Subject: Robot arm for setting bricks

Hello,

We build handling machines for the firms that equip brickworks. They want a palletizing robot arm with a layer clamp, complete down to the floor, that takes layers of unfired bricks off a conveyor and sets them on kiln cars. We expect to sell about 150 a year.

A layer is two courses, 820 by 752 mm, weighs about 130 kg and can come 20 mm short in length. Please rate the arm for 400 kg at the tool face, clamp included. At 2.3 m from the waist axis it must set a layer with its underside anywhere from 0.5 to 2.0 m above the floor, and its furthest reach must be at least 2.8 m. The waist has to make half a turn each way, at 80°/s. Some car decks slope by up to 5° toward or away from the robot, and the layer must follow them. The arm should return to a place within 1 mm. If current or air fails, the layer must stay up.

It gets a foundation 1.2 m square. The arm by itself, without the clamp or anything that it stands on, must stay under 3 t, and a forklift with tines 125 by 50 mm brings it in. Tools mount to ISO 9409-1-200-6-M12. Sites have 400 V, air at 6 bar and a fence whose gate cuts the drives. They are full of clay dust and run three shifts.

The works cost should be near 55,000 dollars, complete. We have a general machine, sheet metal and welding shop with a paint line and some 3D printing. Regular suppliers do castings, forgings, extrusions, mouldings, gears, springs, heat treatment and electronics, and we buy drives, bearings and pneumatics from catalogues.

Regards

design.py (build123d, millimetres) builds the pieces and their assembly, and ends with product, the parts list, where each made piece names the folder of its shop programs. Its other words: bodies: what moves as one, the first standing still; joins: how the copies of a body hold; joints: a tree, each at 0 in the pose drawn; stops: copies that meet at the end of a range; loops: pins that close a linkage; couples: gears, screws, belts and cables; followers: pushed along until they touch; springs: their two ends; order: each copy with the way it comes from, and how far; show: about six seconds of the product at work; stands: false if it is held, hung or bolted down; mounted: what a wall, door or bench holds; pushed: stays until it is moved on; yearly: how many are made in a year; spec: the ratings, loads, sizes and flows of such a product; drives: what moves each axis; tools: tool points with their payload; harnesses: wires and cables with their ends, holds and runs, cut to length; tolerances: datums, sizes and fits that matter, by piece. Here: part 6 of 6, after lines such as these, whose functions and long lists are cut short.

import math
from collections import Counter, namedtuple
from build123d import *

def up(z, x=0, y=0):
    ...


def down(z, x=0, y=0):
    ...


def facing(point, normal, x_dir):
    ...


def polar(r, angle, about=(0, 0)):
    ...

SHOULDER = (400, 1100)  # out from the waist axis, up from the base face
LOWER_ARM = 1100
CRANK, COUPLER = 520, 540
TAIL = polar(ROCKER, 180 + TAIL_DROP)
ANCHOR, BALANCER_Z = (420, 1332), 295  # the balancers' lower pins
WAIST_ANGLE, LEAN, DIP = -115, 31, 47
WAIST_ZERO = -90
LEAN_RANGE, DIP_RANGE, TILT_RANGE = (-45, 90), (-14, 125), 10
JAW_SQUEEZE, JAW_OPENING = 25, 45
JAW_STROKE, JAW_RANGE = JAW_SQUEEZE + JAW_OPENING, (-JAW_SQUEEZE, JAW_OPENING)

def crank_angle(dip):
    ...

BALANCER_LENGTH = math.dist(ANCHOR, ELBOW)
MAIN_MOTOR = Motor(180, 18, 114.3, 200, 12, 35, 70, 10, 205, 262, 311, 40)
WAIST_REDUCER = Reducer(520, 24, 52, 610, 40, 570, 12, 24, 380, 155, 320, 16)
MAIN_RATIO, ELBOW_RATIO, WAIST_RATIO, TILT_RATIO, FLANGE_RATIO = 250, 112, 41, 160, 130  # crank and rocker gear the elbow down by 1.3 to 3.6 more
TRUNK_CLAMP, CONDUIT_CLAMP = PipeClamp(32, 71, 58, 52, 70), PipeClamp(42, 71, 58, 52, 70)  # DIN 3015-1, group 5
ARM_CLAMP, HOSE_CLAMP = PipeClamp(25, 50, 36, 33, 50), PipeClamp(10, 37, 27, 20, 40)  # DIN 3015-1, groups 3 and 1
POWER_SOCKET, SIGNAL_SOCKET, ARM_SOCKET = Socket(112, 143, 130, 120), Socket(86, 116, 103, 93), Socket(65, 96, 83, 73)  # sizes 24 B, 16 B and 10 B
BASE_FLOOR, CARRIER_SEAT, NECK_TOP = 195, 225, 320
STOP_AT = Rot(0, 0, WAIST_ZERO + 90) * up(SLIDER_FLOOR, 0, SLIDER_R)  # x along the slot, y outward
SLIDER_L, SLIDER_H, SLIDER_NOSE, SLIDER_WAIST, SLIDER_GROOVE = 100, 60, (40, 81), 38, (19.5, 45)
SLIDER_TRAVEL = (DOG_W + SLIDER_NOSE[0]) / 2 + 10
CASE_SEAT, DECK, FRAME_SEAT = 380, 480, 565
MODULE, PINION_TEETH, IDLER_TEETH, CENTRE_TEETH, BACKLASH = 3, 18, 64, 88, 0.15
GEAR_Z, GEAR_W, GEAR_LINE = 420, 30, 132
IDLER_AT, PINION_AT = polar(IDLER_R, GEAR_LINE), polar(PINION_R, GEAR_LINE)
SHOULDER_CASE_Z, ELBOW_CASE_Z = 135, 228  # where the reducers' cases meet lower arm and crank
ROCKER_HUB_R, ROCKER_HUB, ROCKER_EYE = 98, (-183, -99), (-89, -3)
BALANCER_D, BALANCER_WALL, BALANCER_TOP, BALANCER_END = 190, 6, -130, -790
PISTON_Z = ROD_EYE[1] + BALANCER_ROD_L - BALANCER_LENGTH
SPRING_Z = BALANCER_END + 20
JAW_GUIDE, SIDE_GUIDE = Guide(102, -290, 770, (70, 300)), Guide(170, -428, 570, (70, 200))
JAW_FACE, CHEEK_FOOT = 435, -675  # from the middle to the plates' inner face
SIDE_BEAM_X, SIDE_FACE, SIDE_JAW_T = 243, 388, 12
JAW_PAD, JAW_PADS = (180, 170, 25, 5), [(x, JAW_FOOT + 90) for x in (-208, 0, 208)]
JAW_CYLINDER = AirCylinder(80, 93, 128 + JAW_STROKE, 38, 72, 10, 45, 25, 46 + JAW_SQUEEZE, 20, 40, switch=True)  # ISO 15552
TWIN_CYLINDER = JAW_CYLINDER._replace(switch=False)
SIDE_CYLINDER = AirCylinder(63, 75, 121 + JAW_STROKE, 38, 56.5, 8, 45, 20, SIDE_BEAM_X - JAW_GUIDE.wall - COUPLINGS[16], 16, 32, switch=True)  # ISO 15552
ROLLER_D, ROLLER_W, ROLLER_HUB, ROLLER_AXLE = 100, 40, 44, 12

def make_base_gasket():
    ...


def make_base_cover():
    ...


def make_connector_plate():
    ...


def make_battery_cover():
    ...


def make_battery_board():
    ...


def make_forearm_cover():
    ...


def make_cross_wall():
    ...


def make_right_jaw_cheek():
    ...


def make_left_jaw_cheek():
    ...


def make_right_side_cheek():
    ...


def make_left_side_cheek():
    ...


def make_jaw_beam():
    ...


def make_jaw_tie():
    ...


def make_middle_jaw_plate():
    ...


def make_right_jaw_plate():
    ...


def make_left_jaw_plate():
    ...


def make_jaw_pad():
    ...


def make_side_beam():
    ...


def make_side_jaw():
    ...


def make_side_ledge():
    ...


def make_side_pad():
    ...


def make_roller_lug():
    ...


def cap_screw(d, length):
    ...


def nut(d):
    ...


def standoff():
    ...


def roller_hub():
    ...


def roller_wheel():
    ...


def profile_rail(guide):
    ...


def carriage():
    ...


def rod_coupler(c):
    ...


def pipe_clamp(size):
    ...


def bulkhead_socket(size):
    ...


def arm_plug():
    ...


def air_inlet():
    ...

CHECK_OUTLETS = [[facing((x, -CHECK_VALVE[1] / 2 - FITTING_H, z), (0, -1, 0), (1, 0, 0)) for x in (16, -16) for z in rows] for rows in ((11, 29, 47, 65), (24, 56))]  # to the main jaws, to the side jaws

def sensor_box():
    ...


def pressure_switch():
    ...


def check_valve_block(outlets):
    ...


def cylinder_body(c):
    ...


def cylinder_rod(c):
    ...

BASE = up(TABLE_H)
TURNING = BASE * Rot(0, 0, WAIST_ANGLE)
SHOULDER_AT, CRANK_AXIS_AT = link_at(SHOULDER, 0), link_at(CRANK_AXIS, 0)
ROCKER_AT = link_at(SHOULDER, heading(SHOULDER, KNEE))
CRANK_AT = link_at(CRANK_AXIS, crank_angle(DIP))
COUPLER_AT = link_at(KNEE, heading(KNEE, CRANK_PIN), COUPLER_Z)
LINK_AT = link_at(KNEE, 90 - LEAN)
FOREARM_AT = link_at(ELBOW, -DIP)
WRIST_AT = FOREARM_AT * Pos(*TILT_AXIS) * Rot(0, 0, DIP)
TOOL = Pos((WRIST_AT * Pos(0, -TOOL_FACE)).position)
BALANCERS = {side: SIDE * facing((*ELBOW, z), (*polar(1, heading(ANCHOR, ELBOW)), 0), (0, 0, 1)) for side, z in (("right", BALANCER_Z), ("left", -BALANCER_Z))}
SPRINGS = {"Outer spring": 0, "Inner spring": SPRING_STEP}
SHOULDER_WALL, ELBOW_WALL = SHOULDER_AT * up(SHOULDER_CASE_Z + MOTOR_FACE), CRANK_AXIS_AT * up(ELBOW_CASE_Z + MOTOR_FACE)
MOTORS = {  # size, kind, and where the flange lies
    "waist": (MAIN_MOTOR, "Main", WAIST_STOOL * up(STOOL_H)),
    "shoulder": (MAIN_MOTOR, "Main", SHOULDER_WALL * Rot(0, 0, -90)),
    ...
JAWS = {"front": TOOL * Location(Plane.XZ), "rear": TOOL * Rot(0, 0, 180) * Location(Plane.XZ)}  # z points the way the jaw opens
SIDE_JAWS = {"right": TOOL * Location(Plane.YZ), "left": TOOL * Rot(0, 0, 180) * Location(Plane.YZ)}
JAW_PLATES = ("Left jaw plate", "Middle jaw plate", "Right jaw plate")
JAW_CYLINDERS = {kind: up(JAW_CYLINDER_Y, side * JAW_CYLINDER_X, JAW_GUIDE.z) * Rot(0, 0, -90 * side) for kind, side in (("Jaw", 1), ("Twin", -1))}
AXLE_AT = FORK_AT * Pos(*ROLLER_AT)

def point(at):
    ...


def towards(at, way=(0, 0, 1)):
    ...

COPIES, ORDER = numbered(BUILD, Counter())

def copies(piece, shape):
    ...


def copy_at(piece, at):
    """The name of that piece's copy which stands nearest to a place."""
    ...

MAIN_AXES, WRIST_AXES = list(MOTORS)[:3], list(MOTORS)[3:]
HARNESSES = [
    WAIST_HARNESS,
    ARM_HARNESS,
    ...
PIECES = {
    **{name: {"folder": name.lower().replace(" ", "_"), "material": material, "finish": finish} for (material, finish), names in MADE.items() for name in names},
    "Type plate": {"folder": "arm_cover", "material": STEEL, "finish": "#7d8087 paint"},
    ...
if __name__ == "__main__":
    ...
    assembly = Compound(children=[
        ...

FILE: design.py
        *copies("Cross wall", make_cross_wall()),  # Cross wall
        *copies("Side rail", profile_rail(SIDE_GUIDE)),  # Side rail
        *copies("Main check valve block", check_valve_block(CHECK_OUTLETS[0])),  # Main check valve block
        *copies("Check valve block", check_valve_block(CHECK_OUTLETS[1])),  # Check valve block
        *copies("Screw M6x25", cap_screw(6, 25)),  # Screw M6x25
        *copies("Sensor box", sensor_box()),  # Sensor box
        *copies("Pressure switch", pressure_switch()),  # Pressure switch
        *copies("Screw M12x100", cap_screw(12, 100)),  # Screw M12x100
        *copies("Right side cheek", make_right_side_cheek()),  # Right side cheek
        *copies("Carriage", carriage()),  # Carriage
        *copies("Left side cheek", make_left_side_cheek()),  # Left side cheek
        *copies("Side beam", make_side_beam()),  # Side beam
        *copies("Side cylinder body", cylinder_body(SIDE_CYLINDER)),  # Side cylinder body
        *copies("Side cylinder rod", cylinder_rod(SIDE_CYLINDER)),  # Side cylinder rod
        *copies("Screw M8x35", cap_screw(8, 35)),  # Screw M8x35
        *copies("Side rod coupler", rod_coupler(SIDE_CYLINDER)),  # Side rod coupler
        *copies("Nut M16x1.5", nut(16)),  # Nut M16x1.5
        *copies("Side jaw", make_side_jaw()),  # Side jaw
        *copies("Side ledge", make_side_ledge()),  # Side ledge
        *copies("Side pad", make_side_pad()),  # Side pad
        *copies("Jaw cylinder body", cylinder_body(JAW_CYLINDER)),  # Jaw cylinder body
        *copies("Jaw cylinder rod", cylinder_rod(JAW_CYLINDER)),  # Jaw cylinder rod
        *copies("Jaw rod coupler", rod_coupler(JAW_CYLINDER)),  # Jaw rod coupler
        *copies("Twin cylinder body", cylinder_body(TWIN_CYLINDER)),  # Twin cylinder body
        *copies("Twin cylinder rod", cylinder_rod(TWIN_CYLINDER)),  # Twin cylinder rod
        *copies("Right jaw cheek", make_right_jaw_cheek()),  # Right jaw cheek
        *copies("Left jaw cheek", make_left_jaw_cheek()),  # Left jaw cheek
        *copies("Jaw beam", make_jaw_beam()),  # Jaw beam
        *copies("Roller lug", make_roller_lug()),  # Roller lug
        *copies("Roller hub", roller_hub()),  # Roller hub
        *copies("Roller", roller_wheel()),  # Roller
        *copies("Nut M12", nut(12)),  # Nut M12
        *copies("Nut M20x1.5", nut(20)),  # Nut M20x1.5
        *copies("Jaw tie", make_jaw_tie()),  # Jaw tie
        *copies("Left jaw plate", make_left_jaw_plate()),  # Left jaw plate
        *copies("Jaw pad", make_jaw_pad()),  # Jaw pad
        *copies("Middle jaw plate", make_middle_jaw_plate()),  # Middle jaw plate
        *copies("Right jaw plate", make_right_jaw_plate()),  # Right jaw plate
        *copies("Arm plug", arm_plug()),  # Arm plug
        *copies("Arm clamp", pipe_clamp(ARM_CLAMP)),  # Arm clamp
        *copies("Hose clamp", pipe_clamp(HOSE_CLAMP)),  # Hose clamp
        *copies("Screw M6x40", cap_screw(6, 40)),  # Screw M6x40
        *copies("Conduit clamp", pipe_clamp(CONDUIT_CLAMP)),  # Conduit clamp
        *copies("Forearm cover", make_forearm_cover()),  # Forearm cover
        *copies("Base gasket", make_base_gasket()),  # Base gasket
        *copies("Connector plate", make_connector_plate()),  # Connector plate
        *copies("Power socket", bulkhead_socket(POWER_SOCKET)),  # Power socket
        *copies("Bulkhead socket", bulkhead_socket(SIGNAL_SOCKET)),  # Bulkhead socket
        *copies("Air inlet", air_inlet()),  # Air inlet
        *copies("Battery cover", make_battery_cover()),  # Battery cover
        *copies("Standoff", standoff()),  # Standoff
        *copies("Battery board", make_battery_board()),  # Battery board
        *copies("Screw M3x6", cap_screw(3, 6)),  # Screw M3x6
        *copies("Base cover", make_base_cover()),  # Base cover
    ])

# ------------------------------------------------------------------ how it moves
LEFTWARD = Rot(180, 0, 0)  # the arm's joints count forward and down


def hinge(name, base, moves, at, span=None, **more):
    return {"name": name, "type": "hinge", "on": base, "moves": moves, "at": point(at), "axis": towards(at), **({"range": [round(v, 1) for v in span]} if span else {}), **more}


def slide(name, base, moves, at, span):
    return {**hinge(name, base, moves, at, span), "type": "slide"}


def loop(a, b, at):
    return {"between": [a, b], "at": point(at), "axis": towards(at)}


def spigot_seats(*seats):
    return {"features": [{"at": point(at), "d": d, "size": "H7"} for at, d in seats]}


def crank_for(dip):
    return round(crank_angle(DIP) - crank_angle(dip), 1)


def pose(swing, lean, dip, turn):
    """Joint values that keep the clamp plumb."""
    return {"waist": swing, "shoulder": lean - LEAN, "elbow crank": crank_for(dip), "tilt": DIP - dip, "flange": turn}


def drive(joint, axis, rated, peak, speed):
    _, kind, at = MOTORS[axis]
    return {"joint": joint, "by": [copy_at(f"{kind} motor {part}", at) for part in ("stator", "rotor")], "rated": rated, "peak": peak, "speed": speed, "brake": True}


def geared(rotor, joint, ratio, kind, output, at):
    return {"follows": rotor, "drive": joint, "ratio": ratio, "between": [copy_at(f"{kind} reducer {part}", at) for part in ("input", output)], "unit": True}


def jaws(opening):
    return {f"{name} jaw": opening for name in [*JAWS, *SIDE_JAWS]}


BALANCER_SPANS = [math.dist(ANCHOR, polar(LOWER_ARM, 90 - lean, SHOULDER)) - BALANCER_LENGTH for lean in range(LEAN_RANGE[0], LEAN_RANGE[1] + 1)]
JAW_PULL, SIDE_PULL = 2700, 1680  # of one cylinder at 6 bar
JAW_FORCE = len(JAW_CYLINDERS) * JAW_PULL
CYLINDERS = [(name, kind, k, JAW_PULL) for k, name in enumerate(JAWS, 1) for kind in JAW_CYLINDERS] + [(name, "Side", k, SIDE_PULL) for k, name in enumerate(SIDE_JAWS, 1)]

product = {
    "name": "Five-axis brick palletizing robot arm with layer clamp",
    "yearly": 150,
    "pieces": PIECES,
    "bodies": {body: [c.name for c in COPIES if c.body == body] for body in dict.fromkeys(c.body for c in COPIES)},
    "joins": [[c.name, other, how] for c in COPIES for other, how in c.joins.items()],

    # The controller limits the axes jointly too: dip less lean stays within -65 and +75, and the clamp within TILT_RANGE of plumb and clear of base, table and floor
    "joints": [
        hinge("waist", "stand", "frame", BASE * up(CASE_SEAT), [WAIST_ZERO - WAIST_ANGLE + a for a in (-180, 180)]),
        hinge("shoulder", "frame", "lower arm", SHOULDER_AT * LEFTWARD, [a - LEAN for a in LEAN_RANGE], after={"elbow crank": crank_for(28)}),
        hinge("elbow", "lower arm", "forearm", FOREARM_AT * LEFTWARD),
        hinge("tilt", "forearm", "wrist", WRIST_AT * LEFTWARD, [DIP - DIP_RANGE[1] - TILT_RANGE, DIP - DIP_RANGE[0] + TILT_RANGE]),
        hinge("flange", "wrist", "clamp", TOOL, [-360, 360]),
        hinge("elbow crank", "frame", "crank", CRANK_AT * up(ELBOW_CASE_Z) * LEFTWARD, [crank_for(dip) for dip in DIP_RANGE], after={"shoulder": 19}),
        hinge("crank pin", "crank", "coupler", COUPLER_AT * Pos(COUPLER, 0)),
        hinge("rocker", "frame", "rocker", ROCKER_AT * up(sum(ROCKER_HUB) / 2)),
        hinge("knee", "rocker", "link", LINK_AT * up(sum(ROCKER_EYE) / 2)),
        *[hinge(f"{side} balancer", "lower arm", f"{side} balancer", at * Location(Plane.YZ)) for side, at in BALANCERS.items()],
        *[slide(f"{side} balancer rod", f"{side} balancer", f"{side} balancer rod", at * down(BALANCER_END), [min(BALANCER_SPANS) - 1, max(BALANCER_SPANS) + 1]) for side, at in BALANCERS.items()],
        hinge("centre gear", "frame", "centre gear", TURNING * up(GEAR_Z)),
        hinge("idler", "frame", "idler", TURNING * up(GEAR_Z, *IDLER_AT)),
        slide("stop slider", "stand", "slider", BASE * STOP_AT * facing((0, 0, SLIDER_GROOVE[0]), (1, 0, 0), (0, 1, 0)), [-SLIDER_TRAVEL, SLIDER_TRAVEL]),
        *[hinge(f"{axis} rotor", "frame" if axis in MAIN_AXES else "wrist", f"{axis} rotor", at) for axis, (_, _, at) in MOTORS.items()],
        *[slide(f"{name} jaw", "clamp", f"{name} jaw", at * up(sum(JAW_GUIDE.blocks) / 2, 0, JAW_GUIDE.z), JAW_RANGE) for name, at in JAWS.items()],
        *[slide(f"{name} jaw", "clamp", f"{name} jaw", at * up(sum(SIDE_GUIDE.blocks) / 2, 0, SIDE_GUIDE.z), JAW_RANGE) for name, at in SIDE_JAWS.items()],
        *[hinge(f"{name} roller", f"{name} jaw", f"{name} roller", at * AXLE_AT * up(ROLLER_HUB / 2)) for name, at in JAWS.items()],
    ],
    "loops": [
        loop("coupler", "link", COUPLER_AT),
        loop("link", "forearm", FOREARM_AT * Pos(*TAIL)),
        *[loop(f"{side} balancer rod", "frame", at * up(-BALANCER_LENGTH) * Location(Plane.YZ)) for side, at in BALANCERS.items()],
    ],
    "stops": [
        *[{"joint": f"{name} jaw", "at": end, "between": [f"{kind} cylinder rod-{k}", f"{kind} cylinder body-{k}"]} for name, kind, k, _ in CYLINDERS for end in JAW_RANGE],
        *[{"joint": "stop slider", "at": side * SLIDER_TRAVEL, "between": ["Stop slider-1", f"Crush cup-{k}"]} for k, side in enumerate((1, -1), 1)],
    ],
    "followers": [{"joint": "stop slider", "between": ["Stop slider-1", "Waist dog-1"], "pushed": True}],
    "couples": [
        geared("centre gear", "waist", WAIST_RATIO, "Waist", "case", BASE),
        {"follows": "idler", "drive": "centre gear", "ratio": -CENTRE_TEETH / IDLER_TEETH, "between": ["Idler gear-1", "Centre gear-1"]},
        {"follows": "waist rotor", "drive": "idler", "ratio": -IDLER_TEETH / PINION_TEETH, "between": ["Waist pinion-1", "Idler gear-1"]},
        geared("shoulder rotor", "shoulder", MAIN_RATIO, "Main", "case", SHOULDER_WALL),
        geared("elbow rotor", "elbow crank", ELBOW_RATIO, "Elbow", "case", ELBOW_WALL),
        geared("tilt rotor", "tilt", TILT_RATIO, "Tilt", "case", WRIST_AT),
        geared("flange rotor", "flange", FLANGE_RATIO, "Flange", "carrier", TOOL),
        *[{"follows": f"{name} roller", "drive": f"{name} jaw", "between": [f"Roller-{k}", f"Roller track-{k}"], "friction": True} for k, name in enumerate(JAWS, 1)],
    ],
    "springs": [
        {"copy": f"{spring}-{k}", "from": [f"{side} balancer", point(at * up(SPRING_Z + step))], "to": [f"{side} balancer rod", point(at * up(PISTON_Z - step))]}
        for k, (side, at) in enumerate(BALANCERS.items(), 1)
        for spring, step in SPRINGS.items()
    ],
    "drives": [
        drive("waist", "waist", 7200, 17500, 80),
        drive("shoulder", "shoulder", 9000, 22000, 70),
        drive("elbow crank", "elbow", 8500, 13400, 160),  # 45 to 120 degrees a second at the forearm
        drive("tilt", "tilt", 1500, 4000, 110),
        drive("flange", "flange", 830, 2500, 180),
        *[{"joint": f"{name} jaw", "by": [f"{kind} cylinder body-{k}", f"{kind} cylinder rod-{k}"], "rated": pull, "peak": pull, "speed": 100} for name, kind, k, pull in CYLINDERS],
    ],
    "tools": [{"on": "Tool flange-1", "at": point(TOOL), "payload_kg": 400}],
    "tolerances": {
        "Base": spigot_seats((up(CARRIER_SEAT + 2), WAIST_REDUCER.carrier)),
        "Turntable": spigot_seats((up(CASE_SEAT + 13), WAIST_REDUCER.body), (up(FRAME_SEAT - 3, *PINION_AT), MAIN_MOTOR.pilot)),
    },
    "harnesses": HARNESSES,
    "order": ORDER,
    "show": [
        {"move": jaws(JAW_OPENING), "seconds": 0.4},
        {"move": jaws(0), "seconds": 0.4},
        {"move": pose(0, 8, 18, 0), "seconds": 1},
        {"move": pose(85, 8, 18, -90), "seconds": 1.3},
        {"move": pose(85, 42, 38, -90), "seconds": 1},
        {"move": jaws(JAW_OPENING), "seconds": 0.4},
        {"move": pose(50, 5, 20, -45), "seconds": 1},
        {"move": pose(0, LEAN, DIP, 0), "seconds": 1.2},
    ],
    "stands": False,  # anchored to the floor, inside a fence whose gate cuts the drives and vents the air: the links and jaws have no guards
    "mounted": [f"Table foot-{k}" for k in range(1, 5)],
    "spec": {
        "grams": 2650000 + 550000 + 250000,  # estimates for arm, table and clamp
        "volts": 400,
        "watts": 10000,
        "work": [{"drive": "front jaw", "by": "fluid", "out": "front jaw", "travel": JAW_STROKE, "newtons": 4600, "rated": JAW_FORCE}],
        "loads": [
            *[{"on": f"{plate_}-{k}", "newtons": JAW_FORCE / len(JAW_PLATES), "way": towards(at), "at": point(at * up(JAW_FACE, *middle))} for k, at in enumerate(JAWS.values(), 1) for plate_, middle in zip(JAW_PLATES, JAW_PADS)],
            *[{"on": f"Side jaw-{k}", "newtons": SIDE_PULL, "way": towards(at), "at": point(at * up(SIDE_FACE, *JAW_PADS[1]))} for k, at in enumerate(SIDE_JAWS.values(), 1)],
        ],
    },
}
